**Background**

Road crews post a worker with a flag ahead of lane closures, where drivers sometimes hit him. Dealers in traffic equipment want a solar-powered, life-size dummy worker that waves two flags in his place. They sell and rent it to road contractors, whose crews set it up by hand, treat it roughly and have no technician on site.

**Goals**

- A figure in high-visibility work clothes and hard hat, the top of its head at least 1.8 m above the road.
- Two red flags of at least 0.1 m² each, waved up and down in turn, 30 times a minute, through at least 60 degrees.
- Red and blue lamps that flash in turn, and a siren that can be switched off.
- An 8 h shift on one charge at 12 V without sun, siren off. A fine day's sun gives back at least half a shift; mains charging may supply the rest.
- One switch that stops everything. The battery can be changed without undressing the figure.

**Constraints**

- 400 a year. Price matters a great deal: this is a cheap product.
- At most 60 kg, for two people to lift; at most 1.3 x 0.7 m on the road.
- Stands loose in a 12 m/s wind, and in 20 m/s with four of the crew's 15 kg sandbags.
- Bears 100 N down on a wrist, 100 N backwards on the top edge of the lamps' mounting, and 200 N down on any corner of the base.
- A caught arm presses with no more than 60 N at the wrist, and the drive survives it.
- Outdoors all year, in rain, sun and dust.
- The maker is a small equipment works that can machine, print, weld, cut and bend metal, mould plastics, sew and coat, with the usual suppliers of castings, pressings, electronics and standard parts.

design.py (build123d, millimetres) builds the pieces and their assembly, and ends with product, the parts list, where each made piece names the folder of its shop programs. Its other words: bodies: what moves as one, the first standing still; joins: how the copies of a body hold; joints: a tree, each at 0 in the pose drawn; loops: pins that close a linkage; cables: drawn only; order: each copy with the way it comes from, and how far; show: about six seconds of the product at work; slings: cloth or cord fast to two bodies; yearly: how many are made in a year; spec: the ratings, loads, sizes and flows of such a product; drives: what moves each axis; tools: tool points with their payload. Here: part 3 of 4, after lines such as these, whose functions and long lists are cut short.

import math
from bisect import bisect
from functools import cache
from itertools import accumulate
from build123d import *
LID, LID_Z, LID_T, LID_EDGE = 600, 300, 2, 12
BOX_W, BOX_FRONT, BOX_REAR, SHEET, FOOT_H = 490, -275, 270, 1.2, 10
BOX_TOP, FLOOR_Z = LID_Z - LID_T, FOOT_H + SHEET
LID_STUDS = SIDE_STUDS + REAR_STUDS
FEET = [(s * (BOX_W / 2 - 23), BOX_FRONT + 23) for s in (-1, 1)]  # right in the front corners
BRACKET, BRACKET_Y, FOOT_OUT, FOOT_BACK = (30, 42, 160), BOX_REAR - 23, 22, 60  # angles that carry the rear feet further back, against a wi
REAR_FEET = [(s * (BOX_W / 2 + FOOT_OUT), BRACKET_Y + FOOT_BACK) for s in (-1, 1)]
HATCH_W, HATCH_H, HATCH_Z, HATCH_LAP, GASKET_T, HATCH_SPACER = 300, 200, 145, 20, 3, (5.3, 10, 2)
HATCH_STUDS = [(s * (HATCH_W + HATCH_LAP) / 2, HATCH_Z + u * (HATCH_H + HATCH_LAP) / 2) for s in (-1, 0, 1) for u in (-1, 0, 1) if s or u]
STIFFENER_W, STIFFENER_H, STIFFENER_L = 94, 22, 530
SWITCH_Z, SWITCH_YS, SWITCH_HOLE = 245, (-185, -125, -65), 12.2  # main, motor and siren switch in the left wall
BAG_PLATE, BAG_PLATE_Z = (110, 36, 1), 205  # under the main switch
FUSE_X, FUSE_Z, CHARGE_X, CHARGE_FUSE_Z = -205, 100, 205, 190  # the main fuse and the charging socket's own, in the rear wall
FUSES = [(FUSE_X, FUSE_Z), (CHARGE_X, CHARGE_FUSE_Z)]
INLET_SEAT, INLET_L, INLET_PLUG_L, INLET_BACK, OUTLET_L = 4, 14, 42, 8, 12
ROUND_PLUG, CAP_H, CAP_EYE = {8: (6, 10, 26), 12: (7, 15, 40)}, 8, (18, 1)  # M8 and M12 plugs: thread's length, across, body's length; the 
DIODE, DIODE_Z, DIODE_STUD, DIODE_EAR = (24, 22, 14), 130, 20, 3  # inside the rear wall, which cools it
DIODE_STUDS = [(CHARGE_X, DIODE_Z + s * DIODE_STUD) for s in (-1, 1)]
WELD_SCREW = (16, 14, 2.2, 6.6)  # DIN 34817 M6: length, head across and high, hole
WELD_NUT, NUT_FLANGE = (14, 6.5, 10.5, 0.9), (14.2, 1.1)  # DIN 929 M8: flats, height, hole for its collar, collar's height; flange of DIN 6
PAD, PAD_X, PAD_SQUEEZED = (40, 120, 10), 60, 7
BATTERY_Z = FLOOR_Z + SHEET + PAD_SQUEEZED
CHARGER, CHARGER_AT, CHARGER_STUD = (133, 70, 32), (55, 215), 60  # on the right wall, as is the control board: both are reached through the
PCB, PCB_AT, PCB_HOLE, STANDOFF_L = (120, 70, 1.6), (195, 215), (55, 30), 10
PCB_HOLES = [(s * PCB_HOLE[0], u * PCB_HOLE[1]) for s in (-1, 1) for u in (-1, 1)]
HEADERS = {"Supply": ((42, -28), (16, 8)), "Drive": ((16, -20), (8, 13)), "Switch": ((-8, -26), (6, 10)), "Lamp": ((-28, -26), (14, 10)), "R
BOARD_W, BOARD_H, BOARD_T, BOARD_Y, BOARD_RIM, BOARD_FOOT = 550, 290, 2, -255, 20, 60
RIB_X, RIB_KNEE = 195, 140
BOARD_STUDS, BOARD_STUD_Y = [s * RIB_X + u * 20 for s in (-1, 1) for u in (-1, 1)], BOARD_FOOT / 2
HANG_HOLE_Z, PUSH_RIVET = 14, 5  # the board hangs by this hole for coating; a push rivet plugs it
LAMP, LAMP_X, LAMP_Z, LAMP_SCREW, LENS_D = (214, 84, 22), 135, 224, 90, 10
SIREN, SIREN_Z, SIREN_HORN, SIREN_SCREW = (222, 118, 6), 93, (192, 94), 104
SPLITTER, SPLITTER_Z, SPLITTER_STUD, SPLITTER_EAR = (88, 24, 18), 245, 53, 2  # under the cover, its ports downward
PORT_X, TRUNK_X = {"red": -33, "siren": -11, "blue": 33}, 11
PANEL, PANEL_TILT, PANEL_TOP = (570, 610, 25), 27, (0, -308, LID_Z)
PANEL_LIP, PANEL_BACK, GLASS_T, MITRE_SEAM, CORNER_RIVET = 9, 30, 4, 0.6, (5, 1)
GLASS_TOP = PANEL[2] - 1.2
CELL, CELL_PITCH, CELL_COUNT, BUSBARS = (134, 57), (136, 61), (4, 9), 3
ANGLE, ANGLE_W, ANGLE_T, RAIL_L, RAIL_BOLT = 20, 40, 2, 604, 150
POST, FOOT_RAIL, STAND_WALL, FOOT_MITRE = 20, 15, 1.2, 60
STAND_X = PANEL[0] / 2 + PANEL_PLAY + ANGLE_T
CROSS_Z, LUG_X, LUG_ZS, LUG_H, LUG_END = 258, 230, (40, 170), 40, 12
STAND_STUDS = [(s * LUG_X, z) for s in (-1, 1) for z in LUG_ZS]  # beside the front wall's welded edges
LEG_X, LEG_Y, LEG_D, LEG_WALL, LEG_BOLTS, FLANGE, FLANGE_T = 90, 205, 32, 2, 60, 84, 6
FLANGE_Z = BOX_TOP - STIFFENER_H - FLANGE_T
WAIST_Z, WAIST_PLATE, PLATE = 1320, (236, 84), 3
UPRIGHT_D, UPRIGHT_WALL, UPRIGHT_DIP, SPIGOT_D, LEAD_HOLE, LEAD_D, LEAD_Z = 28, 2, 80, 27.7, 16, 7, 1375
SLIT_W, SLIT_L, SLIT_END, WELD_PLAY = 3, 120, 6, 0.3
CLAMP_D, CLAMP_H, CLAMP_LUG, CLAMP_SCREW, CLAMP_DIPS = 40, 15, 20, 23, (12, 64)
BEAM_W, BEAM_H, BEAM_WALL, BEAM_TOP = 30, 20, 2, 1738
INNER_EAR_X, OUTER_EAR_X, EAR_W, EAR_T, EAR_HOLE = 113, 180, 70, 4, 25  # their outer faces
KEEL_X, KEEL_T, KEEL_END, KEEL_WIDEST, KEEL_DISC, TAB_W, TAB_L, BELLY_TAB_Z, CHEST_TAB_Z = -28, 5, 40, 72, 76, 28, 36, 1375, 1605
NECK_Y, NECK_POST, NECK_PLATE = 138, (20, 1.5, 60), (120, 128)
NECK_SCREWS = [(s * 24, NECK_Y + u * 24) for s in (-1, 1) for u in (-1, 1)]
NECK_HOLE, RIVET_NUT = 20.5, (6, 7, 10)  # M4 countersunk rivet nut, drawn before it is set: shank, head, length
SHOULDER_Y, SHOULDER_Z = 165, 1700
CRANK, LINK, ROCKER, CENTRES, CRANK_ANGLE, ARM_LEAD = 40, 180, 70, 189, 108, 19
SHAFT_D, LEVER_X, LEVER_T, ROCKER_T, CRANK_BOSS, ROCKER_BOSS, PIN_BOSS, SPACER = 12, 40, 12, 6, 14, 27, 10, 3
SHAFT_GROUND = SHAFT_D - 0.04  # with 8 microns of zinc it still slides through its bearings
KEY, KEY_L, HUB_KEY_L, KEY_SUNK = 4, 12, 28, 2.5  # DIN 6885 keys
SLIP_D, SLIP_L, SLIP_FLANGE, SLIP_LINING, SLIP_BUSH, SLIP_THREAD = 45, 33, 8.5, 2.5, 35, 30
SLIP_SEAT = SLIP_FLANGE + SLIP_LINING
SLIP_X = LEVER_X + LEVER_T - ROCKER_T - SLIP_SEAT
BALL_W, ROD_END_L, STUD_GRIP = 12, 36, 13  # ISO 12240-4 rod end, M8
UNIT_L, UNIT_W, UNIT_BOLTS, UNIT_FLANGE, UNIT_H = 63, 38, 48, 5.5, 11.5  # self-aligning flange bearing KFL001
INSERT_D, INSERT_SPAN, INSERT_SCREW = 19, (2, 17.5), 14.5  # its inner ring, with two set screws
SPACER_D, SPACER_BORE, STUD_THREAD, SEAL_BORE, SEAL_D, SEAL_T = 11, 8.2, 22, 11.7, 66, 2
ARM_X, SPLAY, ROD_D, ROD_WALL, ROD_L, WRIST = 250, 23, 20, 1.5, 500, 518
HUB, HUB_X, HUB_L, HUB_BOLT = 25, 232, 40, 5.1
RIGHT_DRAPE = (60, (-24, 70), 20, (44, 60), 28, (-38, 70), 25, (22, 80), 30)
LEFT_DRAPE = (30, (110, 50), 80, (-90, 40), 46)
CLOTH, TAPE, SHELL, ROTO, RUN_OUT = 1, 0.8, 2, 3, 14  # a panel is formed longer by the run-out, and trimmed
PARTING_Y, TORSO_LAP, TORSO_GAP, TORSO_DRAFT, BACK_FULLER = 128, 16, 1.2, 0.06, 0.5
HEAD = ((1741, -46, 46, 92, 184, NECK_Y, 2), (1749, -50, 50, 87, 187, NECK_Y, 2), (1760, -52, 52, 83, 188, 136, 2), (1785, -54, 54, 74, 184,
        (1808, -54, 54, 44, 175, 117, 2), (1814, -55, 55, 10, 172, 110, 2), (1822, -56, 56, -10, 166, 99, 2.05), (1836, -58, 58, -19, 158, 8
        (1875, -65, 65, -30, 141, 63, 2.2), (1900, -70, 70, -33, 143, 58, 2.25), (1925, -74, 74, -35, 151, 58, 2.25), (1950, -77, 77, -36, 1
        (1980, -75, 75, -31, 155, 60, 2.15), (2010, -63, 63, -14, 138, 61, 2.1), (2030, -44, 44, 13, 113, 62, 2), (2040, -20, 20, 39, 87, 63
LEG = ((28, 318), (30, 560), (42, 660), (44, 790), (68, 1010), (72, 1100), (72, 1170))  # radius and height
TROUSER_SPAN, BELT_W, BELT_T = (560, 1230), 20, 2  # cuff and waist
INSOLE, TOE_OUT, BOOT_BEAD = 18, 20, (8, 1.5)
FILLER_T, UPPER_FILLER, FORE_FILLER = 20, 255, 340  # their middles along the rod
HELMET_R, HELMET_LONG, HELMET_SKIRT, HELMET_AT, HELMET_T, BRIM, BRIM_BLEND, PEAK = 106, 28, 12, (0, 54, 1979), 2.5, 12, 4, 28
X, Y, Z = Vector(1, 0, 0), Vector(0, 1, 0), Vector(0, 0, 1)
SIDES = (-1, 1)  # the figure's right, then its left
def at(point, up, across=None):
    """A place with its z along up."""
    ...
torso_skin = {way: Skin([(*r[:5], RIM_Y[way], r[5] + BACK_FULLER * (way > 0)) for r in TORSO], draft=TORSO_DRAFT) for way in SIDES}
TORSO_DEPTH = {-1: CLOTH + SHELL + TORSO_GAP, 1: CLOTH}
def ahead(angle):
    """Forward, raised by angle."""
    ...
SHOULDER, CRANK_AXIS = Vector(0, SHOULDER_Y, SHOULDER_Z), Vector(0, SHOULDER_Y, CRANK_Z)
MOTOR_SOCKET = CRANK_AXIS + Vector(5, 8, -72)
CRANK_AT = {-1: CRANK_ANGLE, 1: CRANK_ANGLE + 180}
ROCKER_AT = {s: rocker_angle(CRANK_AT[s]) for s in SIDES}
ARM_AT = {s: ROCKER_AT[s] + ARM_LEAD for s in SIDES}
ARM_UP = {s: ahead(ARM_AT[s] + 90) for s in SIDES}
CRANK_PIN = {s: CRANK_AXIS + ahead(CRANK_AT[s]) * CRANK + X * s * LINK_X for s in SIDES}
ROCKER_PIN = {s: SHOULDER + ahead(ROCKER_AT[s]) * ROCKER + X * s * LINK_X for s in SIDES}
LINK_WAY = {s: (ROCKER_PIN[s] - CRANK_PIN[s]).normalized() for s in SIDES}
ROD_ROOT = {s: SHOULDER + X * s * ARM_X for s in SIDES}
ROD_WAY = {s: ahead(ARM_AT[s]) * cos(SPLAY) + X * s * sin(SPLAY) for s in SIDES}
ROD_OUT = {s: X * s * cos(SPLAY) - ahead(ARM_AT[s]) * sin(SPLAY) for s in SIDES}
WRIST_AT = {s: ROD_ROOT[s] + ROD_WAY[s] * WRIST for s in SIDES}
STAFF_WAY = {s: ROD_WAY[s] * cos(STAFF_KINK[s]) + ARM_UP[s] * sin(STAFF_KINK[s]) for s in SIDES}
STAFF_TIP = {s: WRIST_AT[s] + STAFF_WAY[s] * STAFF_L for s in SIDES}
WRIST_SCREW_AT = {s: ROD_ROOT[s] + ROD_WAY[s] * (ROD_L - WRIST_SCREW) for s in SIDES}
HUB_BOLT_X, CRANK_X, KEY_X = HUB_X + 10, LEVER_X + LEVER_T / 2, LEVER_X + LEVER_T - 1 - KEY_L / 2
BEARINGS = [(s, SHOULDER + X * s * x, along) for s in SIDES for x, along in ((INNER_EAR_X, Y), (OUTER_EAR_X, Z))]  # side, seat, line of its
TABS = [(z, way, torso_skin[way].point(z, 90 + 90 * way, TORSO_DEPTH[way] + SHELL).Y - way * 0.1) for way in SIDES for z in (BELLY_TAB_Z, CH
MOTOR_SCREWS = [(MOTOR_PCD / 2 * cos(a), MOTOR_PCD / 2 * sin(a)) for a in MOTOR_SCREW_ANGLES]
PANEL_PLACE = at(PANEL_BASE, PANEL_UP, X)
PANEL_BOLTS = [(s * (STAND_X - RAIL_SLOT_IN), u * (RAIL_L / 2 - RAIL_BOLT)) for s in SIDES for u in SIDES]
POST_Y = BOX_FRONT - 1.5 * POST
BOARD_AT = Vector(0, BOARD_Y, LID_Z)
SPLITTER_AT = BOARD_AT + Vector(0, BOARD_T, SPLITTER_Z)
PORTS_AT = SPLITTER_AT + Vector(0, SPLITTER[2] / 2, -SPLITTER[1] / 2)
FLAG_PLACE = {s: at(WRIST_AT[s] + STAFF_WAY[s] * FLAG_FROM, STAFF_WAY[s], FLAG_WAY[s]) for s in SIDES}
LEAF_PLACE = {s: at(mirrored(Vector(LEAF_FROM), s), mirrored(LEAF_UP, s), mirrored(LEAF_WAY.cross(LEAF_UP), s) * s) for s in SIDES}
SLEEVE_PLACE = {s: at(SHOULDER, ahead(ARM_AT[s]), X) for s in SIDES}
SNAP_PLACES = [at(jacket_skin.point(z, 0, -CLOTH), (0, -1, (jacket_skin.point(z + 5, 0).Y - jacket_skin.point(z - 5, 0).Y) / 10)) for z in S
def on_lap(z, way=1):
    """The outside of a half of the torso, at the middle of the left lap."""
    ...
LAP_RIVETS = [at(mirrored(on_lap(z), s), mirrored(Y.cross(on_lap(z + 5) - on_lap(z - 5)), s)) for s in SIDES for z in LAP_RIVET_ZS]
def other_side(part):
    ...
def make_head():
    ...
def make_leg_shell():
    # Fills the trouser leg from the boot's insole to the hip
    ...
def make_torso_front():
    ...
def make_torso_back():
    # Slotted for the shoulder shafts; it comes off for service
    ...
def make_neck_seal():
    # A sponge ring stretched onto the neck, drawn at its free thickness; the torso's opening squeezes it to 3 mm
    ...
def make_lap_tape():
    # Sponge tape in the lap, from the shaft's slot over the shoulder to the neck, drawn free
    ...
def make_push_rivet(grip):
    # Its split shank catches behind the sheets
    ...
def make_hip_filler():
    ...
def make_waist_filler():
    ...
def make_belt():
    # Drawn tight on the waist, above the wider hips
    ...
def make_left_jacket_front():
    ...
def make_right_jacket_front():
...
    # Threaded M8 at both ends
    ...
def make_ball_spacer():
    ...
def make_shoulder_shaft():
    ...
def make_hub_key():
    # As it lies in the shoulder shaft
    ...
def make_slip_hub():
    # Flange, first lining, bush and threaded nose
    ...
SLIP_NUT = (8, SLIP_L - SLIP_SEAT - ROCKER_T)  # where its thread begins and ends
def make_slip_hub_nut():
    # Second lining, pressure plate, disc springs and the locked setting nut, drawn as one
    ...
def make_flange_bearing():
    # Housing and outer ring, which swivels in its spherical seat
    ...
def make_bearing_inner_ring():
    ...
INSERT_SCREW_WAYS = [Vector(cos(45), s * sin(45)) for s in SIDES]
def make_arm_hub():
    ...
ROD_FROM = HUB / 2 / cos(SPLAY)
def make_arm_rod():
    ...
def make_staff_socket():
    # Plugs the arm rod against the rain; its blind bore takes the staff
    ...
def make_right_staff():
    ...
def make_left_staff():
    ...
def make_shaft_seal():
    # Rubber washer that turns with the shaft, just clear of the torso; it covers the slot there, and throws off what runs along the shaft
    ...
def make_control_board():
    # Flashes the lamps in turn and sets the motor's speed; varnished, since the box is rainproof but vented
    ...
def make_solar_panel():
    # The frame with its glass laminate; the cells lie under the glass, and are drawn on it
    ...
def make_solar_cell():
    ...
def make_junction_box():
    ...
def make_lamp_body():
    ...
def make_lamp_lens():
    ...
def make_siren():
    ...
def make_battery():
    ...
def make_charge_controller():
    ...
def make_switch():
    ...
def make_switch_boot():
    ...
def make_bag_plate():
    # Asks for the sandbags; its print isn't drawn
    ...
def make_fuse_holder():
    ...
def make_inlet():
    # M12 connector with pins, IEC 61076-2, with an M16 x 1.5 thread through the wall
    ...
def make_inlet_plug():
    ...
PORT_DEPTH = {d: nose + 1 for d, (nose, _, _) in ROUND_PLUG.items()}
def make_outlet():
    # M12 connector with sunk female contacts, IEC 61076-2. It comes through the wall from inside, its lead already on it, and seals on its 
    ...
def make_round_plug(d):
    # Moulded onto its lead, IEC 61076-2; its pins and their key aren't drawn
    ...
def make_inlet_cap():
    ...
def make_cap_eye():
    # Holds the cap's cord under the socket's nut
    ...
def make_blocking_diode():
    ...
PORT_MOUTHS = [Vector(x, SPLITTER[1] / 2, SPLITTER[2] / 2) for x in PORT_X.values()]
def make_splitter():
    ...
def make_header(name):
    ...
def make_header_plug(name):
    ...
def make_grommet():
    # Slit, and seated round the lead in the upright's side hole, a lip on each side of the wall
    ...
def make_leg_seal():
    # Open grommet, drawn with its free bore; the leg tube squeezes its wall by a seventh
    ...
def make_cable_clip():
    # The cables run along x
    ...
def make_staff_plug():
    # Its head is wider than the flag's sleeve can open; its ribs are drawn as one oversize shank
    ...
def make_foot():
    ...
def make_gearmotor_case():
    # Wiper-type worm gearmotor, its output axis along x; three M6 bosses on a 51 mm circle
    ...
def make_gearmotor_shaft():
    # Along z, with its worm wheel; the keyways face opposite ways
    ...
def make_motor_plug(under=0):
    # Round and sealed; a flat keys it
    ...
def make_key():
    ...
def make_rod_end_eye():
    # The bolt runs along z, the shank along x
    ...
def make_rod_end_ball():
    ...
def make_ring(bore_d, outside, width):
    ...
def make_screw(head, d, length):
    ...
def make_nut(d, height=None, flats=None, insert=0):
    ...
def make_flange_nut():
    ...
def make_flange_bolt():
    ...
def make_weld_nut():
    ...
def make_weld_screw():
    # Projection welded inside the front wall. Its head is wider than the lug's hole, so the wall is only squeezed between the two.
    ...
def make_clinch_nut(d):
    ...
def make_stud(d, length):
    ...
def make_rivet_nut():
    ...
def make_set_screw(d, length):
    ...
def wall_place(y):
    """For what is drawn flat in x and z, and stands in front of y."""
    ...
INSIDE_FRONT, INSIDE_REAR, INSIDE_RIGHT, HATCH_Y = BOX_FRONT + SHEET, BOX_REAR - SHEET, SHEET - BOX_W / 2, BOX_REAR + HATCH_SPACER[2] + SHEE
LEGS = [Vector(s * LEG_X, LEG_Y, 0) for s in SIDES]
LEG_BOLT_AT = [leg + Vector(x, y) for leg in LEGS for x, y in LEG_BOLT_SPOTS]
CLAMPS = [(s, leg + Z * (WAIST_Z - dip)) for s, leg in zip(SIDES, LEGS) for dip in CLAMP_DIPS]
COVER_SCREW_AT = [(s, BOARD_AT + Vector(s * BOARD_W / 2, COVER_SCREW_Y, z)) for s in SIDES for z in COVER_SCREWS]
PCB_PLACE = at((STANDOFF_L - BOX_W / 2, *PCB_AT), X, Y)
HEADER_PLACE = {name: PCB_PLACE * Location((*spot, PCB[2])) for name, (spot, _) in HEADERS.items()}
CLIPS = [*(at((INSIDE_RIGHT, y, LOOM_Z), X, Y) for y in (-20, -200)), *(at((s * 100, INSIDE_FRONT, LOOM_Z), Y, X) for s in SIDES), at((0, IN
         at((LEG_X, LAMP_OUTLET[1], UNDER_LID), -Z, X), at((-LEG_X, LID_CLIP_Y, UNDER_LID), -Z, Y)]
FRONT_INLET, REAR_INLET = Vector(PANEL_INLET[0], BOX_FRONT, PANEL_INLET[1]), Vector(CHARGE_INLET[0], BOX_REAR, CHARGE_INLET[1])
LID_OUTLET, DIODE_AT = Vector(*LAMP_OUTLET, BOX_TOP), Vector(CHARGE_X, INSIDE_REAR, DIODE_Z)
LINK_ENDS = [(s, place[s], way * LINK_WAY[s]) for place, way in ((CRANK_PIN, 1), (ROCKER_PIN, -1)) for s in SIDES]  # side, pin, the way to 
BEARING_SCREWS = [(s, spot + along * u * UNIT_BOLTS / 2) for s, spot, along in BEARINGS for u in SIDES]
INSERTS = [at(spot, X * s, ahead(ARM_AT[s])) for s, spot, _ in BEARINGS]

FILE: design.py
SHAFTS = [at(SHOULDER + X * s * SLIP_X, X * s, ARM_UP[s]) for s in SIDES]
SEAL_X = round(on_lap(SHOULDER_Z).X + 2)
JUNCTION = PANEL_PLACE * Location((-40, PANEL[1] / 2 - 110, GLASS_TOP - GLASS_T))
HERE = Location()

if __name__ == "__main__":
    nut_m8, flange_nut, nyloc_m5, nyloc_m4 = make_nut(8), make_flange_nut(), make_nut(5, insert=1.5), make_nut(4, insert=1.8)
    rib, pad, clip, hatch_spacer, leg_seal = make_board_rib(), make_battery_pad(), make_cable_clip(), make_ring(*HATCH_SPACER), make_leg_seal()
    foot, foot_bracket, outlet, gland_nut, switch, boot_nut = make_foot(), make_foot_bracket(), make_outlet(), make_nut(16, 5, 22), make_switch(), make_switch_boot()
    fuse_holder, fuse_nut, weld_screw, flag_tie = make_fuse_holder(), make_nut(12, 3, 15), make_weld_screw(), make_flag_tie()
    stiffener, leg_flange, leg_tube, upright, ear = make_stiffener(), make_leg_flange(), make_leg_tube(), make_upright(), make_bearing_ear()
    rail, post, foot_rail, cell, lamp_body, lens = make_slope_rail(), make_stand_post(), make_foot_rail(), make_solar_cell(), make_lamp_body(), make_lamp_lens()
    crank, rocker, link_rod, spacer, eye, ball, key = make_crank(), make_rocker(), make_link_rod(), make_ball_spacer(), make_rod_end_eye(), make_rod_end_ball(), make_key()
    shaft, hub_key, slip_hub, slip_nut, seal = make_shoulder_shaft(), make_hub_key(), make_slip_hub(), make_slip_hub_nut(), make_shaft_seal()
    flange_bearing, inner_ring, standoff, inlet = make_flange_bearing(), make_bearing_inner_ring(), make_ring(3, 4.2, STANDOFF_L), make_inlet()
    lug, flange_bolt, weld_nut, leg_clamp, push_rivet = make_stand_lug(), make_flange_bolt(), make_weld_nut(), make_leg_clamp(), make_push_rivet(2 * SHELL + TORSO_GAP + 0.6)
    hub, rod, socket, staff_plug, upper_filler, fore_filler = make_arm_hub(), make_arm_rod(), make_staff_socket(), make_staff_plug(), make_upper_arm_filler(), make_forearm_filler()
    boot, leg_shell, waist_filler, shoulder_pad, rivet_nut, snap = make_boot(), make_leg_shell(), make_waist_filler(), make_shoulder_pad(), make_rivet_nut(), make_snap()
    assembly = Compound(children=[
        HERE * make_tub(),  # Tub-1
        wall_place(INSIDE_FRONT) * make_front_wall(),  # Front wall-1
        wall_place(BOX_REAR) * make_rear_wall(),  # Rear wall-1
        wall_place(BOX_REAR + (HATCH_SPACER[2] + GASKET_T) / 2) * make_hatch_gasket(),  # Hatch gasket-1
        wall_place(HATCH_Y) * make_hatch(),  # Hatch-1
        *[at((x, INSIDE_REAR, z), Y) * make_stud(5, 12) for x, z in HATCH_STUDS],  # Hatch stud
        *[at((x, BOX_REAR, z), Y) * hatch_spacer for x, z in HATCH_STUDS],  # Hatch spacer
        *[at((x, HATCH_Y, z), Y) * nyloc_m5 for x, z in HATCH_STUDS],  # Hatch nut
        *[at((0, torso_skin[way].point(z, 90 + 90 * way, TORSO_DEPTH[way]).Y, z), Y * way) * make_screw("button", 5, 8) for z, way, _ in TABS],  # Torso screw

        *[at((s * BOX_W / 2, BRACKET_Y, FOOT_H), -Y * s, X * s) * foot_bracket for s in SIDES],  # Foot bracket
        *[Location((x, y, FOOT_H)) * foot for x, y in FEET + REAR_FEET],  # Foot
        *[Location((x, y, FLOOR_Z)) * nut_m8 for x, y in FEET],  # Foot nut
        *[Location((x, y, FOOT_H + PLATE)) * nut_m8 for x, y in REAR_FEET],  # Foot nut
        Location((0, 0, FLOOR_Z)) * make_battery_tray(),  # Battery tray-1
        *[Location((s * PAD_X, 0, FLOOR_Z + SHEET)) * pad for s in SIDES],  # Battery pad
        Location((0, 0, BATTERY_Z)) * make_battery(),  # Battery-1
        Location((0, 0, BATTERY_Z)) * make_battery_strap(),  # Battery strap-1
        at((INSIDE_RIGHT, *CHARGER_AT), X, Y) * make_charge_controller(),  # Charge controller-1
        *[at((-BOX_W / 2, CHARGER_AT[0] + s * CHARGER_STUD, CHARGER_AT[1]), X) * make_stud(4, 10) for s in SIDES],  # Stud M4
        *[at((INSIDE_RIGHT + 3, CHARGER_AT[0] + s * CHARGER_STUD, CHARGER_AT[1]), X, Z) * nyloc_m4 for s in SIDES],  # Lock nut M4
        at(DIODE_AT, -Y, Z) * make_blocking_diode(),  # Blocking diode-1
        *[at((x, BOX_REAR, z), -Y) * make_stud(4, 10) for x, z in DIODE_STUDS],  # Stud M4
        *[at((x, INSIDE_REAR - DIODE_EAR, z), -Y, X) * nyloc_m4 for x, z in DIODE_STUDS],  # Lock nut M4
        *[place * clip for place in CLIPS],  # Cable clip
        PCB_PLACE * make_control_board(),  # Control board-1
        *[PCB_PLACE * Location((x, y, -STANDOFF_L)) * standoff for x, y in PCB_HOLES],  # Standoff
        *[PCB_PLACE * Location((x, y, PCB[2])) * make_screw("pan", 3, 6) for x, y in PCB_HOLES],  # Board screw
        HEADER_PLACE["Supply"] * make_header("Supply"),  # Supply header-1
        HEADER_PLACE["Supply"] * make_header_plug("Supply"),  # Supply plug-1
        HEADER_PLACE["Drive"] * make_header("Drive"),  # Drive header-1
        HEADER_PLACE["Drive"] * make_header_plug("Drive"),  # Drive plug-1
        HEADER_PLACE["Switch"] * make_header("Switch"),  # Switch header-1
        HEADER_PLACE["Switch"] * make_header_plug("Switch"),  # Switch plug-1
        HEADER_PLACE["Lamp"] * make_header("Lamp"),  # Lamp header-1
        HEADER_PLACE["Lamp"] * make_header_plug("Lamp"),  # Lamp plug-1
        HEADER_PLACE["Run"] * make_header("Run"),  # Run header-1
        HEADER_PLACE["Run"] * make_header_plug("Run"),  # Run plug-1
        *[at((BOX_W / 2 - SHEET, y, SWITCH_Z), X, Z) * switch for y in SWITCH_YS],  # Switch
        *[at((BOX_W / 2, y, SWITCH_Z), X, Z) * boot_nut for y in SWITCH_YS],  # Switch boot
        at((BOX_W / 2, SWITCH_YS[0], BAG_PLATE_Z), X, Y) * make_bag_plate(),  # Bag plate-1
        at((FUSE_X, BOX_REAR, FUSE_Z), Y) * fuse_holder,  # Fuse holder-1
        at((CHARGE_X, BOX_REAR, CHARGE_FUSE_Z), Y) * fuse_holder,  # Charging fuse holder-1
        *[at((x, INSIDE_REAR, z), -Y) * fuse_nut for x, z in FUSES],  # Fuse holder nut
        Location(LID_OUTLET) * outlet,  # Lid socket-1
        Location(LID_OUTLET + Z * LID_T) * gland_nut,  # Gland nut-1
        Location(LID_OUTLET + Z * OUTLET_L) * make_round_plug(12),  # Lid plug-1
        at(FRONT_INLET, -Y) * inlet,  # Panel socket-1
        at(FRONT_INLET + Y * SHEET, Y) * gland_nut,  # Gland nut-2
        at(FRONT_INLET - Y * INLET_SEAT, -Y) * make_inlet_plug(),  # Panel plug-1
        at(REAR_INLET - Y * SHEET, Y) * outlet,  # Charging socket-1
        at(REAR_INLET, Y, -Z) * make_cap_eye(),  # Cap eye-1
        at(REAR_INLET + Y * CAP_EYE[1], Y) * gland_nut,  # Gland nut-3
        at(REAR_INLET + Y * (OUTLET_L - SHEET), Y) * make_inlet_cap(),  # Sealing cap-1
        Location((0, 0, BOX_TOP)) * make_lid(),  # Lid-1
        *[Location((s * LEG_X, 0, BOX_TOP - STIFFENER_H)) * stiffener for s in SIDES],  # Stiffener
        *[Location(spot + Z * (BOX_TOP - STIFFENER_H + LID_T)) * weld_nut for spot in LEG_BOLT_AT],  # Weld nut
        *[at((x, y, LID_Z), -Z) * make_stud(6, 15) for x, y in LID_STUDS],  # Stud M6
        *[Location((x, BOARD_Y + BOARD_STUD_Y, BOX_TOP)) * make_stud(6, 15) for x in BOARD_STUDS],  # Stud M6
        *[at((x, INSIDE_FRONT, z), Y) * weld_screw for x, z in STAND_STUDS],  # Weld screw
        *[at((x, y, BOX_TOP - SHEET), -Z) * flange_nut for x, y in LID_STUDS],  # Lid nut
        *[Location(leg + Z * (LID_Z - LID_T / 2)) * leg_seal for leg in LEGS],  # Leg seal
        Location(BOARD_AT) * make_lamp_board(),  # Lamp board-1
        *[at(BOARD_AT + X * (s * RIB_X - PLATE / 2), X, Y) * rib for s in SIDES],  # Board rib
        *[Location(BOARD_AT + Vector(x, BOARD_STUD_Y, BOARD_T)) * flange_nut for x in BOARD_STUDS],  # Lock nut M6
        Location(BOARD_AT) * make_lamp_cover(),  # Lamp cover-1
        *[at(spot - X * s * BOARD_T, -X * s) * make_clinch_nut(4) for s, spot in COVER_SCREW_AT],  # Clinch nut M4
        *[at(spot + X * s * (SHEET + 0.1), X * s) * make_screw("pan", 4, 6) for s, spot in COVER_SCREW_AT],  # Screw M4x6
        *[at(BOARD_AT + Vector(s * SIREN_SCREW, BOARD_T, SIREN_Z), Y) * make_screw("pan", 4, 6) for s in SIDES],  # Screw M4x6
        *[at(BOARD_AT + Vector(s * LAMP_X + u * LAMP_SCREW, BOARD_T, LAMP_Z), Y) * make_screw("pan", 4, 10) for s in SIDES for u in SIDES],  # Screw M4x10
        at(BOARD_AT + Vector(-LAMP_X, 0, LAMP_Z), -Y, X) * lamp_body,  # Red lamp-1
        at(BOARD_AT + Vector(-LAMP_X, -LAMP[2], LAMP_Z), -Y, X) * lens,  # Red lens-1
        at(BOARD_AT + Vector(LAMP_X, 0, LAMP_Z), -Y, X) * lamp_body,  # Blue lamp-1
        at(BOARD_AT + Vector(LAMP_X, -LAMP[2], LAMP_Z), -Y, X) * lens,  # Blue lens-1
        at(BOARD_AT + Z * SIREN_Z, -Y, X) * make_siren(),  # Siren-1
        at(SPLITTER_AT, Y, X) * make_splitter(),  # Splitter-1
        *[at(SPLITTER_AT + Vector(s * SPLITTER_STUD, -BOARD_T), Y) * make_stud(4, 10) for s in SIDES],  # Stud M4
        *[at(SPLITTER_AT + Vector(s * SPLITTER_STUD, SPLITTER_EAR), Y, Z) * nyloc_m4 for s in SIDES],  # Lock nut M4
        *[at(PORTS_AT + X * x, -Z) * make_round_plug(8) for x in PORT_X.values()],  # Branch plug
        PANEL_PLACE * make_solar_panel(),  # Solar panel-1
        *[PANEL_PLACE * Location((0, 0, GLASS_TOP)) * spot * cell for spot in GridLocations(*CELL_PITCH, *CELL_COUNT)],  # Solar cell
        JUNCTION * make_junction_box(),  # Junction box-1
        *[PANEL_PLACE * at((x, y, -ANGLE_T), -Z) * flange_bolt for x, y in PANEL_BOLTS],  # Bolt M6x12
        *[PANEL_PLACE * at((s * STAND_X, 0, -ANGLE_T), Y * s, -X * s) * rail for s in SIDES],  # Slope rail
        *[at((s * (STAND_X - POST / 2), POST_Y, 0), Z, Y) * post for s in SIDES],  # Stand post
        *[at((s * (STAND_X - FOOT_RAIL / 2 - 1), POST_Y - POST / 2, FOOT_RAIL / 2), -Y, Z) * foot_rail for s in SIDES],  # Foot rail
        at((0, BOX_FRONT - POST / 2, CROSS_Z), X, Y) * make_cross_rail(),  # Cross rail-1
        *[at((s * (STAND_X - POST), BOX_FRONT, z), -Y, -X * s) * lug for s in SIDES for z in LUG_ZS],  # Stand lug
        *[at((x, BOX_FRONT - PLATE, z), -Y) * flange_nut for x, z in STAND_STUDS],  # Lock nut M6
        *[Location(leg + Z * FLANGE_Z) * leg_flange for leg in LEGS],  # Leg flange
        *[Location(leg + Z * FLANGE_Z) * leg_tube for leg in LEGS],  # Leg tube
        *[at(spot + Z * FLANGE_Z, -Z) * make_screw("hex", 8, 16) for spot in LEG_BOLT_AT],  # Bolt M8x16
        *[at(spot, Z * s, X * s) * leg_clamp for s, spot in CLAMPS],  # Leg clamp
        *[at(spot + Vector(s * CLAMP_LUG / 2, CLAMP_SCREW), X * s) * make_screw("cap", 6, 20) for s, spot in CLAMPS],  # Clamp screw
        *[Location(leg + Z * (WAIST_Z - UPRIGHT_DIP)) * upright for leg in LEGS],  # Upright
        Location(LEGS[1] + Z * LEAD_Z) * make_grommet(),  # Grommet-1
        Location((0, 0, WAIST_Z)) * make_waist_plate(),  # Waist plate-1
        HERE * make_motor_plate(),  # Motor plate-1
        at((0, LEG_Y, BEAM_TOP - BEAM_H / 2), X, Y) * make_shoulder_beam(),  # Shoulder beam-1
        *[at(spot - X * (1 + s) * EAR_T / 2, X, Y) * ear for s, spot, _ in BEARINGS],  # Bearing ear
        *[at(spot - X * s * EAR_T, -X * s) * make_clinch_nut(6) for s, spot in BEARING_SCREWS],  # Clinch nut M6
        Location((0, 0, BEAM_TOP)) * make_neck_plate(),  # Neck plate-1
        Location((0, NECK_Y, BEAM_TOP - 5)) * make_neck_post(),  # Neck post-1
        *[at(spot, X * s, along) * flange_bearing for s, spot, along in BEARINGS],  # Flange bearing
        *[place * inner_ring for place in INSERTS],  # Bearing inner ring
        *[place * at(Z * INSERT_SCREW + way * (SHAFT_GROUND / 2 + 4), way) * make_set_screw(4, 4) for place in INSERTS for way in INSERT_SCREW_WAYS],  # Ring screw
        *[at(spot + X * s * UNIT_FLANGE, X * s) * make_screw("button", 6, 16) for s, spot in BEARING_SCREWS],  # Screw M6x16
        Location(CRANK_AXIS) * make_gearmotor_case(),  # Gearmotor case-1
        at(MOTOR_SOCKET, Y, X) * make_motor_plug(),  # Motor plug-1
        *[at(CRANK_AXIS + Vector(KEEL_X - KEEL_T, y, z), -X) * make_screw("button", 6, 12) for y, z in MOTOR_SCREWS],  # Motor screw
        at(CRANK_AXIS, X, ahead(CRANK_ANGLE)) * make_gearmotor_shaft(),  # Gearmotor shaft-1
        *[at(CRANK_AXIS + X * s * KEY_X + ahead(CRANK_AT[s]) * (SHAFT_D / 2 - KEY_SUNK + KEY / 2), X, ahead(CRANK_AT[s])) * key for s in SIDES],  # Key
        *[at(CRANK_AXIS + X * s * LEVER_X, X * s, ahead(CRANK_AT[s])) * crank for s in SIDES],  # Crank
        *[at(CRANK_AXIS + X * s * CRANK_X - ahead(CRANK_AT[s]) * (SHAFT_D / 2 + 8), -ahead(CRANK_AT[s])) * make_set_screw(5, 8) for s in SIDES],  # Crank screw
        *[at(spot - X * s * (BALL_W / 2 + SPACER), X * s) * spacer for s, spot, _ in LINK_ENDS],  # Ball spacer
        *[at(spot, X) * ball for _, spot, _ in LINK_ENDS],  # Rod end ball
        *[at(spot, X, way) * eye for _, spot, way in LINK_ENDS],  # Rod end eye
        *[at(spot + way * ROD_END_L, way, X.cross(way)) * make_nut(8, 4) for _, spot, way in LINK_ENDS],  # Thin nut M8
        *[at(ROCKER_PIN[s] - X * s * (BALL_W / 2 + SPACER + ROCKER_T), -X * s) * make_nut(8, 4) for s in SIDES],  # Thin nut M8
        *[at(spot + X * s * BALL_W / 2, X * s) * make_screw("hex", 8, 25) for s, spot, _ in LINK_ENDS],  # Bolt M8x25
        *[at(CRANK_PIN[s] + LINK_WAY[s] * (ROD_END_L - STUD_GRIP), LINK_WAY[s]) * link_rod for s in SIDES],  # Link rod
        *[at(SHOULDER + X * s * (SLIP_X + SLIP_SEAT), X * s, ahead(ROCKER_AT[s])) * rocker for s in SIDES],  # Rocker
        *[place * slip_hub for place in SHAFTS],  # Slip hub
        *[place * Pos(0, 0, SLIP_SEAT + ROCKER_T) * slip_nut for place in SHAFTS],  # Slip hub nut
        *[place * at((-SHAFT_GROUND / 2 - 16, 0, SLIP_FLANGE / 2), -X) * make_set_screw(5, 16) for place in SHAFTS],  # Hub screw
        *[place * hub_key for place in SHAFTS],  # Hub key
        *[place * shaft for place in SHAFTS],  # Shoulder shaft
        *[at(SHOULDER + X * s * SEAL_X, X * s) * seal for s in SIDES],  # Shaft seal
        *[at(SHOULDER + X * s * HUB_X, X * s, ARM_UP[s]) * hub for s in SIDES],  # Arm hub
        *[at(SHOULDER + X * s * HUB_BOLT_X + ARM_UP[s] * HUB / 2, ARM_UP[s]) * make_screw("cap", 5, 35) for s in SIDES],  # Cap screw M5x35
        *[at(SHOULDER + X * s * HUB_BOLT_X - ARM_UP[s] * HUB / 2, -ARM_UP[s]) * nyloc_m5 for s in SIDES],  # Lock nut M5
        *[at(ROD_ROOT[s] + ROD_WAY[s] * ROD_FROM, ROD_WAY[s], ROD_OUT[s]) * rod for s in SIDES],  # Arm rod
        *[at(ROD_ROOT[s] + ROD_WAY[s] * ROD_L, ROD_WAY[s], ARM_UP[s]) * socket for s in SIDES],  # Staff socket
        at(WRIST_AT[-1], ROD_WAY[-1], ARM_UP[-1]) * make_right_staff(),  # Right staff-1
        at(WRIST_AT[1], ROD_WAY[1], ARM_UP[1]) * make_left_staff(),  # Left staff-1
        *[at(STAFF_TIP[s], STAFF_WAY[s]) * staff_plug for s in SIDES],  # Staff plug
        *[at(WRIST_SCREW_AT[s] + ARM_UP[s] * ROD_D / 2, ARM_UP[s]) * make_screw("pan", 4, 30) for s in SIDES],  # Wrist screw
        *[at(WRIST_SCREW_AT[s] - ARM_UP[s] * ROD_D / 2, -ARM_UP[s]) * nyloc_m4 for s in SIDES],  # Wrist nut
        FLAG_PLACE[-1] * make_right_flag(),  # Right flag-1
        FLAG_PLACE[1] * make_left_flag(),  # Left flag-1
        FLAG_PLACE[-1] * make_flag_binding(RIGHT_DRAPE),  # Right flag binding-1
        FLAG_PLACE[1] * make_flag_binding(LEFT_DRAPE),  # Left flag binding-1
        *[FLAG_PLACE[s] * Pos(0, 0, z) * flag_tie for s in SIDES for z in FLAG_TIE_ZS],  # Flag tie
        *[at(ROD_ROOT[s] + ROD_WAY[s] * UPPER_FILLER, ROD_WAY[s] * s, ROD_OUT[s]) * upper_filler for s in SIDES],  # Upper arm filler
        *[at(ROD_ROOT[s] + ROD_WAY[s] * FORE_FILLER, ROD_WAY[s] * s, ROD_OUT[s]) * fore_filler for s in SIDES],  # Forearm filler
        *[at(SHOULDER + X * s * (HUB_X + FILLER_T / 2), -X, ahead(ARM_AT[s])) * shoulder_pad for s in SIDES],  # Shoulder pad
        HERE * make_sleeve_head(-1),  # Right sleeve head-1
        HERE * make_sleeve_head(1),  # Left sleeve head-1
        SLEEVE_PLACE[-1] * make_right_top_sleeve(),  # Right top sleeve-1
        SLEEVE_PLACE[-1] * make_right_under_sleeve(),  # Right under sleeve-1
        SLEEVE_PLACE[-1] * other_side(make_sleeve_trim(1)),  # Right sleeve webbing-1
        SLEEVE_PLACE[-1] * other_side(make_sleeve_trim(2)),  # Right sleeve reflector-1
        SLEEVE_PLACE[1] * make_left_top_sleeve(),  # Left top sleeve-1
        SLEEVE_PLACE[1] * make_left_under_sleeve(),  # Left under sleeve-1
        SLEEVE_PLACE[1] * make_sleeve_trim(1),  # Left sleeve webbing-1
        SLEEVE_PLACE[1] * make_sleeve_trim(2),  # Left sleeve reflector-1
        *[Location(leg + Z * LID_Z, (0, 0, s * TOE_OUT)) * boot for s, leg in zip(SIDES, LEGS)],  # Boot
        *[Location(leg) * leg_shell for leg in LEGS],  # Leg shell
        Location((0, 0, LEG[-1][1])) * make_hip_filler(),  # Hip filler-1
        *[Location((0, 0, LEG[-1][1] + k * FILLER_T)) * waist_filler for k in (1, 2)],  # Waist filler
        Location((0, 0, TROUSER_SPAN[1] - BELT_W)) * make_belt(),  # Belt-1
        HERE * make_torso_front(),  # Torso front-1
        HERE * make_torso_back(),  # Torso back-1
        *[Location((0, PARTING_Y, 0), (0, 0, turn)) * make_lap_tape() for turn in (180, 0)],  # Lap tape
        *[place * Pos(0, 0, 0.3) * push_rivet for place in LAP_RIVETS],  # Push rivet
        at(BOARD_AT + Z * HANG_HOLE_Z, -Y) * make_push_rivet(BOARD_T + 0.2),  # Hole plug-1
        HERE * make_neck_seal(),  # Neck seal-1
        HERE * make_head(),  # Head-1
        *[Location((x, y, HEAD[0][0])) * rivet_nut for x, y in NECK_SCREWS],  # Rivet nut
        *[at((x, y, BEAM_TOP), -Z) * make_screw("pan", 4, 12) for x, y in NECK_SCREWS],  # Neck screw
        Location(HELMET_AT) * make_helmet(),  # Helmet-1
        HERE * make_harness(),  # Helmet harness-1
        HERE * make_chin_strap(),  # Chin strap-1
        HERE * make_right_trouser_front(),  # Right trouser front-1
        HERE * make_right_trouser_back(),  # Right trouser back-1
        HERE * other_side(make_leg_trim(1)),  # Right leg webbing-1
        HERE * other_side(make_leg_trim(2)),  # Right leg reflector-1
        HERE * make_left_trouser_front(),  # Left trouser front-1
        HERE * make_left_trouser_back(),  # Left trouser back-1
        HERE * make_leg_trim(1),  # Left leg webbing-1
        HERE * make_leg_trim(2),  # Left leg reflector-1
        HERE * make_jacket_back(),  # Jacket back-1
        HERE * make_back_trim(1),  # Back webbing-1
        HERE * make_back_trim(2),  # Back reflector-1
        HERE * make_right_jacket_front(),  # Right jacket front-1
        HERE * make_chest_trim(1, -1),  # Right chest webbing-1
        HERE * make_chest_trim(2, -1),  # Right chest reflector-1
        HERE * make_left_jacket_front(),  # Left jacket front-1
        HERE * make_chest_trim(1, 1),  # Left chest webbing-1
        HERE * make_chest_trim(2, 1),  # Left chest reflector-1
        HERE * make_placket(),  # Placket-1
        HERE * make_zip(),  # Zip-1
        *[place * snap for place in SNAP_PLACES],  # Snap
        HERE * make_collar_band(),  # Collar band-1
        LEAF_PLACE[-1] * make_right_collar_leaf(),  # Right collar leaf-1
        LEAF_PLACE[1] * make_left_collar_leaf(),  # Left collar leaf-1
    ])


# ---------------------------------------------------------------- product
def n(name, *numbers):
    """Copies by their numbers."""
    return [f"{name}-{k}" for k in numbers]


def upto(name, count):
    return n(name, *range(1, count + 1))


def nth(name, k, count):
    """The k-th set of so many copies."""
    return upto(name, k * count)[-count:]


def made(material, finish, *names, **more):
    return {name: {"folder": name.lower().replace(" ", "_"), "material": material, "finish": finish, **more} for name in names}


def bought(what, finish, material, grams, **more):
    return {"bought": what, "finish": finish, "material": material, "grams": grams, **more}


def thread(d, pitch, start, end, male=False):
    return {"male": male, "d": d, "pitch": pitch, "from": list(start), "to": list(end)}


def put(copies, way=None, travel=None, **more):
    step = {"put": [copies] if isinstance(copies, str) else copies, **more}
    return {**step, "from": list(way), "travel": travel} if way is not None else step


def group(name, *steps):
    return {"group": name, "steps": list(steps)}


def joined(kind, first, others):
    return [[first, other, kind] for other in others]


YELLOW, GREY, BLACK, ORANGE, FLESH, RED = "#f0c010 paint", "#c4c4c8 paint", "#181818 paint", "#f4502a plastic", "#dcb096 plastic", "#c42c48 plastic"
STEEL, DC01 = "mild steel S235", "steel DC01"
NAMED = {-1: "Right", 1: "Left"}
ARMS = [(k, s, NAMED[s]) for k, s in enumerate(SIDES, 1)]  # number of its copies, side, name
TRIMS = [f"{side} {where}" for side in NAMED.values() for where in ("sleeve", "leg", "chest")] + ["Back"]
PANEL_UNIT, HAT, ROD_END = "solar panel 18 V 45 W, 610 x 570 x 25", "hard hat EN 397 with harness", "rod end ISO 12240-4 M8 female"
MOTOR_UNIT = "DC motor 12 V 40 W with worm gearbox and thermal switch, IP54, 30 rpm, 8 N m, double shaft 12 mm"
BEARING_UNIT, SLIP_UNIT = "self-aligning flange bearing KFL001, sealed, bore 12", "friction slip hub 45 mm, bore 12 with keyway, set to 20 N m"
JACKET_UNIT = "high-visibility work jacket, made to measure: chest 1260, back 695, sleeves with 190 of ease in length"
TROUSER_UNIT = "high-visibility work trousers with sewn-in belt, made to measure: waist 860, hip 990, outside leg 680, inside leg 350"
# The suit's panels and their grams
JACKET_PANELS = {"Jacket back": 115, "Placket": 15, "Zip": 12, "Collar band": 5,
                 **{f"{side} {panel}": grams for side in NAMED.values() for panel, grams in (("jacket front", 52), ("collar leaf", 8), ("sleeve head", 44), ("top sleeve", 12), ("under sleeve", 22))}}
TROUSER_PANELS = {f"{side} trouser {half}": 48 for side in NAMED.values() for half in ("front", "back")}
TRIM_ON = {trim: TROUSER_UNIT if trim.endswith("leg") else JACKET_UNIT for trim in TRIMS}
PLUG_KINDS = {"Supply": "XT60, 2 poles, 30 A", "Drive": "Mega-Fit, 2 poles, 23 A", "Switch": "Mini-Fit, 2 poles, 9 A", "Lamp": "Mini-Fit, 6 poles, 9 A", "Run": "Mega-Fit, 4 poles, 23 A"}
OUTLET_KINDS, CAP_UNIT = {"Charging socket": "L-coded, 16 A", "Lid socket": "A-coded, 5 poles, 4 A"}, "sealing cap M12 x 1 with cord and eye"
INLET_THREAD = thread(12, 1, (0, 0, 0), (0, 0, INLET_L - INLET_SEAT + 1))
PLUG_THREAD = {d: thread(d, 1, (0, 0, 0), (0, 0, -nose), True) for d, (nose, _, _) in ROUND_PLUG.items()}

PIECES = {
    **made(DC01, YELLOW, "Tub", "Front wall", "Rear wall", "Hatch", "Lamp cover", "Battery tray"),
    **made(STEEL, YELLOW, "Lid", "Stiffener", "Lamp board", "Board rib", "Foot bracket"),
    **made("foam", "black rubber", "Hatch gasket", "Battery pad"),
    **made("rubber EPDM", "black rubber", "Shaft seal"),
    **made(STEEL, GREY, "Slope rail", "Stand post", "Foot rail", "Cross rail", "Stand lug"),
    **made(STEEL, BLACK, "Leg flange", "Leg tube", "Upright", "Waist plate", "Shoulder beam", "Bearing ear", "Neck plate", "Neck post", "Arm hub", "Arm rod"),
    **made(STEEL, BLACK, "Motor plate", threads=[thread(5, 0.8, (0, y, z), (0, y - way * KEEL_T, z)) for z, way, y in TABS]),
    **made("structural steel S355", "zinc steel", "Crank", "Rocker"),
    **made("free-cutting steel 11SMnPb30", "zinc steel", "Ball spacer"),
    **made("free-cutting steel 11SMnPb30", "zinc steel", "Link rod", threads=[thread(8, 1.25, (0, 0, z), (0, 0, z + STUD_THREAD), True) for z in (0, STUD_L - STUD_THREAD)]),
    **made("alloy steel 42CrMo4", "zinc steel", "Shoulder shaft"),  # bought quenched and tempered
    **made("aluminium 6061-T6", "aluminium", "Staff socket"),
    **made("aluminium 5052-H32", "aluminium", "Right staff", "Left staff"),
    **made("FR4", "green plastic", "Control board"),
    **made("HDPE", FLESH, "Head", "Leg shell"),
    **made("ABS", FLESH, "Torso front", "Torso back"),
    **made("foam", "light grey plastic", "Upper arm filler", "Forearm filler", "Shoulder pad", "Hip filler", "Waist filler"),
    **made("fabric", RED, "Right flag", "Left flag"),
    **{panel: bought(JACKET_UNIT, ORANGE, "fabric", grams) for panel, grams in JACKET_PANELS.items()},
    **{panel: bought(TROUSER_UNIT, ORANGE, "fabric", grams) for panel, grams in TROUSER_PANELS.items()},
    **{f"{trim} webbing": bought(TRIM_ON[trim], "#e4f060 plastic", "fabric", 12) for trim in TRIMS},
    **{f"{trim} reflector": bought(TRIM_ON[trim], "#8c9488 plastic", "fabric", 4) for trim in TRIMS},

    "Snap": bought(JACKET_UNIT, "#e8602a plastic", "ABS", 1),
    "Belt": bought(TROUSER_UNIT, "black plastic", "fabric", 40),
    "Neck seal": bought("EPDM sponge ring 100 x 5, 20 wide", FLESH, "foam", 5),
    "Lap tape": bought("self-adhesive EPDM sponge tape 10 x 2, cut to length", "black rubber", "foam", 1),
    **{name: bought(f"push rivet for a 5 mm hole, grip {grip}", "#dcd090 plastic", "PA6", 0.5) for name, grip in (("Push rivet", 5.8), ("Hole plug", 2.2))},
    "Boot": bought("PVC work boot, size 43", "#141414 plastic", "PVC", 750),
    "Helmet": bought(HAT, "#e6cc28 plastic", "ABS", 320),
    "Helmet harness": bought(HAT, "black plastic", "fabric", 60),
    "Chin strap": bought("elastic chin strap 14 mm", "black plastic", "fabric", 10),
    "Solar panel": bought(PANEL_UNIT, "#ececf0 paint", "aluminium 6063-T6", 3400, threads=[thread(6, 1, (x, y, 0), (x, y, 12)) for x, y in PANEL_BOLTS]),
    "Solar cell": bought(PANEL_UNIT, "#20204c plastic", "glass", 4),
    "Junction box": bought(PANEL_UNIT, "black plastic", "PC", 60),
    **{f"{colour} lamp": bought(f"{colour.lower()} LED strobe lamp 12 V 4 W", "#3c3c50 plastic", "ABS", 200, threads=[thread(4, 0.7, (s * LAMP_SCREW, 0, 0), (s * LAMP_SCREW, 0, 12)) for s in SIDES]) for colour in ("Red", "Blue")},
    "Red lens": bought("red LED strobe lamp 12 V 4 W", "#d01818 plastic", "PC", 60),
    "Blue lens": bought("blue LED strobe lamp 12 V 4 W", "#1038d0 plastic", "PC", 60),
    "Siren": bought("horn siren 12 V 10 W, brass inserts", "#cc2018 plastic", "ABS", 450, threads=[thread(4, 0.7, (s * SIREN_SCREW, 0, 0), (s * SIREN_SCREW, 0, SIREN[2] - 0.7)) for s in SIDES]),
    "Battery": bought("sealed lead-acid battery 12 V 28 Ah", "dark grey plastic", "ABS", 8600),
    "Battery strap": bought("webbing strap 25 mm with cam buckle", "black plastic", "fabric", 45),
    "Charge controller": bought("PWM solar charge controller 12 V 20 A with low-voltage cut-off", "#2058a8 plastic", "ABS", 140),
    **{f"{name} header": bought(f"keyed board socket {kind}", "white plastic", "PA6", 3) for name, kind in PLUG_KINDS.items()},
    **{f"{name} plug": bought(f"keyed plug {kind}", "white plastic", "PA6", 3) for name, kind in PLUG_KINDS.items()},
    "Panel socket": bought("wall socket M12, T-coded, 12 A, IP67", "nickel", "brass C360", 20,
                           threads=[thread(16, 1.5, (0, 0, 0), (0, 0, -INLET_BACK), True), thread(12, 1, (0, 0, INLET_SEAT), (0, 0, INLET_L), True)]),
    "Panel plug": bought("keyed plug M12, T-coded, 12 A, IP67", "black plastic", "PA6", 20, threads=[INLET_THREAD]),
    **{name: bought(f"wall socket M12, female, {kind}, IP67", "nickel", "brass C360", 20,
                    threads=[thread(16, 1.5, (0, 0, 0), (0, 0, OUTLET_L), True), thread(12, 1, (0, 0, OUTLET_L), (0, 0, OUTLET_L - PORT_DEPTH[12]))]) for name, kind in OUTLET_KINDS.items()},
    "Lid plug": bought(f"keyed plug M12, {OUTLET_KINDS['Lid socket']}, IP67", "black plastic", "PA6", 15, threads=[PLUG_THREAD[12]]),
    "Branch plug": bought("keyed plug M8, 3 poles, 3 A, IP67", "black plastic", "PA6", 6, threads=[PLUG_THREAD[8]]),
    "Splitter": bought("passive distribution box, three M8 sockets, 2 A each, IP67", "black plastic", "PA6", 60, threads=[thread(8, 1, mouth, mouth - Y * PORT_DEPTH[8]) for mouth in PORT_MOUTHS]),
    "Sealing cap": bought(CAP_UNIT, "black plastic", "PA6", 2, threads=[PLUG_THREAD[12]]),
    "Cap eye": bought(CAP_UNIT, "stainless steel", "stainless steel 304", 2),
    "Blocking diode": bought("Schottky blocking diode module 45 V 15 A, insulated base, 6.3 mm tabs", "black plastic", "PBT-GF30", 25),
    "Switch": bought("toggle switch 12 V 20 A, M12 bush", "black plastic", "bakelite", 25, threads=[thread(12, 0.75, (0, 0, 0), (0, 0, 10), True)]),
    "Switch boot": bought("sealing boot with M12 panel nut", "black rubber", "silicone", 5, threads=[thread(12, 0.75, (0, 0, 0), (0, 0, 10))]),
    **{name: bought(f"panel fuse holder 6 x 30 with {amps} A fuse", "black plastic", "bakelite", 12, threads=[thread(12, 1, (0, 0, 0), (0, 0, -10), True)])
       for name, amps in (("Fuse holder", 20), ("Charging fuse holder", 6))},
    "Fuse holder nut": bought("panel nut M12 x 1", "black plastic", "PA6", 1, threads=[thread(12, 1, (0, 0, 0), (0, 0, 3))]),
    "Gland nut": bought("gland lock nut M16 x 1.5", "black plastic", "PA6", 2, threads=[thread(16, 1.5, (0, 0, 0), (0, 0, 5))]),
    "Grommet": bought("slit cable grommet 16 x 7", "black rubber", "rubber", 2),
    "Leg seal": bought("open grommet 31 x 38 for 2 mm sheet", "black rubber", "rubber EPDM", 6),
    "Leg clamp": bought("slit tube clamp collar, bore 32", "aluminium", "aluminium 6061-T6", 24, threads=[thread(6, 1, (-SLIT_W / 2, CLAMP_SCREW, 0), (-CLAMP_LUG / 2, CLAMP_SCREW, 0))]),
    "Cable clip": bought("self-adhesive flat cable clip 32 x 8", "black plastic", "PA6", 3),
    "Bag plate": bought("self-adhesive aluminium sign 110 x 36, printed: At every set-up, hang a 15 kg sandbag on each corner", "#ececf0 paint", "aluminium 5052-H32", 11),
    "Hatch spacer": bought("spacer M5, 10 x 2", "white plastic", "PA6", 0.2),
    "Staff plug": bought("ribbed end plug for 10 x 2 tube, domed head 18", RED, "TPE", 1.5),
    "Flag tie": bought("cable tie 2.5 x 100, weatherproof", "black plastic", "PA6", 0.3, flexible=True),
    **{f"{side} flag binding": bought("polyester binding tape 20 mm, cut to length", RED, "fabric", 3) for side in NAMED.values()},
    "Foot": bought("rubber foot 40 x 10 with M8 stud", "black rubber", "rubber", 28, threads=[thread(8, 1.25, (0, 0, 0), (0, 0, 12), True)]),
    "Gearmotor case": bought(MOTOR_UNIT, "dark grey paint", "aluminium A380", 1500, threads=[thread(6, 1, (KEEL_X, y, z), (KEEL_X + 13, y, z)) for y, z in MOTOR_SCREWS]),
    "Gearmotor shaft": bought(MOTOR_UNIT, "steel", "steel C45", 170),
    "Motor plug": bought("keyed two-pole plug, sealed, 20 A", "black plastic", "PA6", 6),
    "Key": bought("parallel key DIN 6885 B 4 x 4 x 12", "steel", "steel C45", 1.5),
    "Hub key": bought("parallel key DIN 6885 A 4 x 4 x 28", "steel", "steel C45", 3.4),
    "Slip hub": bought(SLIP_UNIT, "zinc steel", "steel C45", 220, threads=[thread(SLIP_THREAD, 1.5, (0, 0, SLIP_SEAT + ROCKER_T), (0, 0, SLIP_L), True),
                                                                           thread(5, 0.8, (-SHAFT_D / 2, 0, SLIP_FLANGE / 2), (-SLIP_D / 2, 0, SLIP_FLANGE / 2))]),
    "Slip hub nut": bought(SLIP_UNIT, "zinc steel", "steel C45", 80, threads=[thread(SLIP_THREAD, 1.5, (0, 0, SLIP_NUT[0]), (0, 0, SLIP_NUT[1]))]),
    "Flange bearing": bought(BEARING_UNIT, "zinc steel", "zinc", 50),
    "Bearing inner ring": bought(BEARING_UNIT, "steel", "bearing steel 100Cr6", 20,
                                 threads=[thread(4, 0.7, Z * INSERT_SCREW + way * SHAFT_D / 2, Z * INSERT_SCREW + way * INSERT_D / 2) for way in INSERT_SCREW_WAYS]),
    "Rod end eye": bought(ROD_END, "zinc steel", "steel C45", 34, threads=[thread(8, 1.25, (ROD_END_L, 0, 0), (ROD_END_L - 17, 0, 0))]),
    "Rod end ball": bought(ROD_END, "chrome", "bearing steel 100Cr6", 10),
    "Rivet nut": bought("countersunk rivet nut M4", "zinc steel", STEEL, 1, threads=[thread(4, 0.7, (0, 0, 0), (0, 0, RIVET_NUT[2]))]),
    "Weld nut": bought("weld nut DIN 929 M8", "steel", STEEL, 6, threads=[thread(8, 1.25, (0, 0, 0), (0, 0, WELD_NUT[1]))]),
    "Weld screw": bought("weld screw DIN 34817 M6 x 16, A2", "stainless steel", "stainless steel 304", 6, threads=[thread(6, 1, (0, 0, -2), (0, 0, -WELD_SCREW[0]), True)]),
    **{name: bought("flange nut with nylon insert DIN 6926 M6", "zinc steel", STEEL, 4, threads=[thread(6, 1, (0, 0, 0), (0, 0, 6))]) for name in ("Lid nut", "Lock nut M6")},
    "Bolt M6x12": bought("hexagon flange bolt DIN 6921 M6 x 12", "zinc steel", "bolt steel 23MnB4", 7, threads=[thread(6, 1, (0, 0, 0), (0, 0, -12), True)]),
    # Socket screws are of class 10.9, hexagon bolts 8.8. What has no lock nut is set with medium thread locker, or at plastics has a nylon patch; neither is drawn
    **{name: {"bought": standard, "finish": "zinc steel"} for name, standard in {
        "Torso screw": "ISO7380 M5x8", "Motor screw": "ISO7380 M6x12", "Screw M6x16": "ISO7380 M6x16", "Board screw": "ISO7045 M3x6", "Neck screw": "ISO7045 M4x12",
        "Screw M4x6": "ISO7045 M4x6", "Screw M4x10": "ISO7045 M4x10", "Wrist screw": "ISO7045 M4x30", "Cap screw M5x35": "ISO4762 M5x35", "Clamp screw": "ISO4762 M6x20",
        "Bolt M8x16": "ISO4017 M8x16", "Bolt M8x25": "ISO4017 M8x25", "Ring screw": "ISO4026 M4x4", "Crank screw": "ISO4026 M5x8", "Hub screw": "ISO4026 M5x16",
        "Foot nut": "ISO4032 M8", "Thin nut M8": "ISO4035 M8", "Lock nut M4": "ISO10511 M4", "Wrist nut": "ISO10511 M4", "Lock nut M5": "ISO7040 M5", "Hatch nut": "ISO7040 M5",
        "Clinch nut M4": "CLINCH M4", "Clinch nut M6": "CLINCH M6", "Stud M4": "STUD M4x10", "Hatch stud": "STUD M5x12", "Stud M6": "STUD M6x15", "Standoff": "STANDOFF M3x10"}.items()},
}

BODIES = {
    "frame": ["Tub-1"],
    "crank": ["Gearmotor shaft-1", *(f"{name}-{k}" for name in ("Key", "Crank", "Crank screw", "Ball spacer", "Rod end ball", "Bolt M8x25") for k in (1, 2))],
    **{f"{side.lower()} link": [f"Link rod-{k}", *n("Rod end eye", k, k + 2), *n("Thin nut M8", k, k + 2)] for k, _, side in ARMS},
    **{f"{side.lower()} arm": [
        *(f"{name}-{k}" for name in ("Shoulder shaft", "Rocker", "Slip hub", "Slip hub nut", "Hub screw", "Hub key", "Shaft seal", "Arm hub", "Cap screw M5x35", "Lock nut M5", "Arm rod",
                                     "Staff socket", "Staff plug", "Wrist screw", "Wrist nut", "Shoulder pad", "Upper arm filler", "Forearm filler")),
        *(f"{name}-{k + 2}" for name in ("Ball spacer", "Rod end ball", "Bolt M8x25")), f"Thin nut M8-{k + 4}",
        *nth("Bearing inner ring", k, 2), *nth("Ring screw", k, 4), *nth("Flag tie", k, 2),
        *(f"{side} {name}-1" for name in ("staff", "flag", "flag binding", "sleeve head", "top sleeve", "under sleeve", "sleeve webbing", "sleeve reflector"))] for k, _, side in ARMS},
}

# All welds are MIG, but for the weld nuts and weld screws, which are projection welded, and the battery tray, which is spot welded.
JOINS = [
    *joined("weld", "Tub-1", ["Front wall-1", "Rear wall-1", "Battery tray-1", *upto("Foot bracket", 2)]), *joined("weld", "Lid-1", upto("Stiffener", 2)), *joined("weld", "Lamp board-1", upto("Board rib", 2)),
    *joined("press", "Tub-1", [*upto("Stud M4", 2), *upto("Standoff", 4)]),
    *joined("weld", "Front wall-1", upto("Weld screw", 4)), *joined("press", "Rear wall-1", [*upto("Hatch stud", 8), *nth("Stud M4", 2, 2)]),
    *joined("press", "Lid-1", upto("Stud M6", 12)), *joined("press", "Lamp board-1", [*upto("Clinch nut M4", 4), *nth("Stud M4", 3, 2)]), ["Hole plug-1", "Lamp board-1", "snap"],
    *joined("glue", "Solar panel-1", [*upto("Solar cell", CELL_COUNT[0] * CELL_COUNT[1]), "Junction box-1"]),  # laminated and potted by the panel's maker
    ["Motor plug-1", "Gearmotor case-1", "press"], *([f"{name} plug-1", f"{name} header-1", "press"] for name in HEADERS),  # the plugs' latches aren't drawn
    *joined("solder", "Control board-1", [f"{name} header-1" for name in HEADERS]),
    *joined("glue", "Battery tray-1", upto("Battery pad", 2)), ["Battery strap-1", "Battery-1", "tie"], ["Bag plate-1", "Tub-1", "glue"],
    *([f"Cable clip-{k}", wall, "glue"] for k, wall in enumerate(("Tub-1", "Tub-1", "Front wall-1", "Front wall-1", "Rear wall-1", "Stiffener-2", "Stiffener-1"), 1)),
    ["Hatch gasket-1", "Hatch-1", "glue"],
    *joined("weld", "Waist plate-1", [*upto("Upright", 2), "Motor plate-1"]), ["Neck post-1", "Neck plate-1", "weld"],
    *joined("weld", "Shoulder beam-1", [*upto("Upright", 2), *upto("Bearing ear", 4), "Motor plate-1", "Neck plate-1"]),
    *(join for k in range(1, 5) for join in joined("press", f"Bearing ear-{k}", nth("Clinch nut M6", k, 2))),
    *joined("crimp", "Head-1", upto("Rivet nut", 4)), ["Neck seal-1", "Head-1", "press"], ["Helmet harness-1", "Head-1", "rests"],
    *joined("glue", "Torso front-1", upto("Lap tape", 2)), *([rivet, "Torso front-1", "snap"] for rivet in upto("Push rivet", 6)),
    ["Chin strap-1", "Helmet harness-1", "sew"],  # it hooks onto the harness
    ["Jacket back-1", "Torso back-1", "rests"], *joined("sew", "Jacket back-1", ["Collar band-1", "Back webbing-1"]),
    *joined("sew", "Placket-1", ["Left jacket front-1", *upto("Snap", 2)]), *joined("sew", "Right jacket front-1", upto("Snap", 2)),
    *([f"{trim} reflector-1", f"{trim} webbing-1", "sew"] for trim in TRIMS),
    *([f"Right trouser {half}-1", f"Left trouser {half}-1", "sew"] for half in ("front", "back")),
    *joined("glue", "Waist filler-1", ["Hip filler-1", "Waist filler-2"]), *joined("sew", "Belt-1", ["Right trouser back-1", "Left trouser back-1"]),
    *(join for k, _, side in ARMS for join in (
        *joined("weld", f"Stiffener-{k}", nth("Weld nut", k, 4)), [f"Leg tube-{k}", f"Leg flange-{k}", "weld"],
        *([clamp, f"Leg tube-{k}", "clamp"] for clamp in nth("Leg clamp", k, 2)), [f"Leg tube-{k}", f"Upright-{k}", "clamp"],
        *joined("weld", f"Stand post-{k}", [f"Slope rail-{k}", f"Foot rail-{k}", "Cross rail-1", *nth("Stand lug", k, 2)]), [f"Slope rail-{k}", f"Foot rail-{k}", "weld"],
        [f"Arm rod-{k}", f"Arm hub-{k}", "weld"], [f"Staff socket-{k}", f"Arm rod-{k}", "glue"], [f"Staff plug-{k}", f"{side} staff-1", "press"],
        [f"Shaft seal-{k}", f"Shoulder shaft-{k}", "press"], [f"Shoulder pad-{k}", f"Arm hub-{k}", "glue"],
        [f"{side} flag binding-1", f"{side} flag-1", "sew"], *([tie, f"{side} flag-1", "tie"] for tie in nth("Flag tie", k, 2)),
        [f"{side} flag-1", f"{side} staff-1", "glue"],  # sewn sleeve, ties and end stop hold it; double-sided tape under the ties only keeps it from turning
        [f"Boot-{k}", "Lid-1", "rests"], [f"Leg shell-{k}", f"Boot-{k}", "rests"], ["Hip filler-1", f"Leg shell-{k}", "rests"],
        *(join for filler in ("Upper arm filler", "Forearm filler") for join in joined("glue", f"{filler}-{k}", [f"Arm rod-{k}", f"{side} under sleeve-1"])),  # the sleeve by hook-and-loop dots
        *joined("sew", f"{side} top sleeve-1", [f"{side} under sleeve-1", f"{side} sleeve webbing-1"]),
        *joined("sew", f"{side} sleeve head-1", ["Jacket back-1", f"{side} jacket front-1", f"{side} top sleeve-1", f"{side} under sleeve-1"]),
        *joined("sew", f"{side} trouser front-1", [f"{side} trouser back-1", f"{side} leg webbing-1"]), [f"{side} trouser front-1", "Hip filler-1", "rests"],
        *joined("sew", f"{side} jacket front-1", ["Jacket back-1", "Zip-1", f"{side} chest webbing-1"]), [f"{side} collar leaf-1", "Collar band-1", "sew"])),
]
GARMENT = {unit: [f"{name}-1" for name, piece in PIECES.items() if piece.get("bought") == unit and name != "Snap"] for unit in (JACKET_UNIT, TROUSER_UNIT)}

# Each weldment is coated, its threads masked, before anything is screwed to it. The tub is wired while it is open; lid and chest bring their own leads, which plug in through the hatch.
ORDER = [
    put("Tub-1"), put("Battery tray-1", Z, 20), put([*upto("Stud M4", 2), *upto("Standoff", 4)], -X, 15),
    group("front wall", put("Front wall-1"), put(upto("Weld screw", 4), Y, 20)), put("@front wall", -Y, 20),
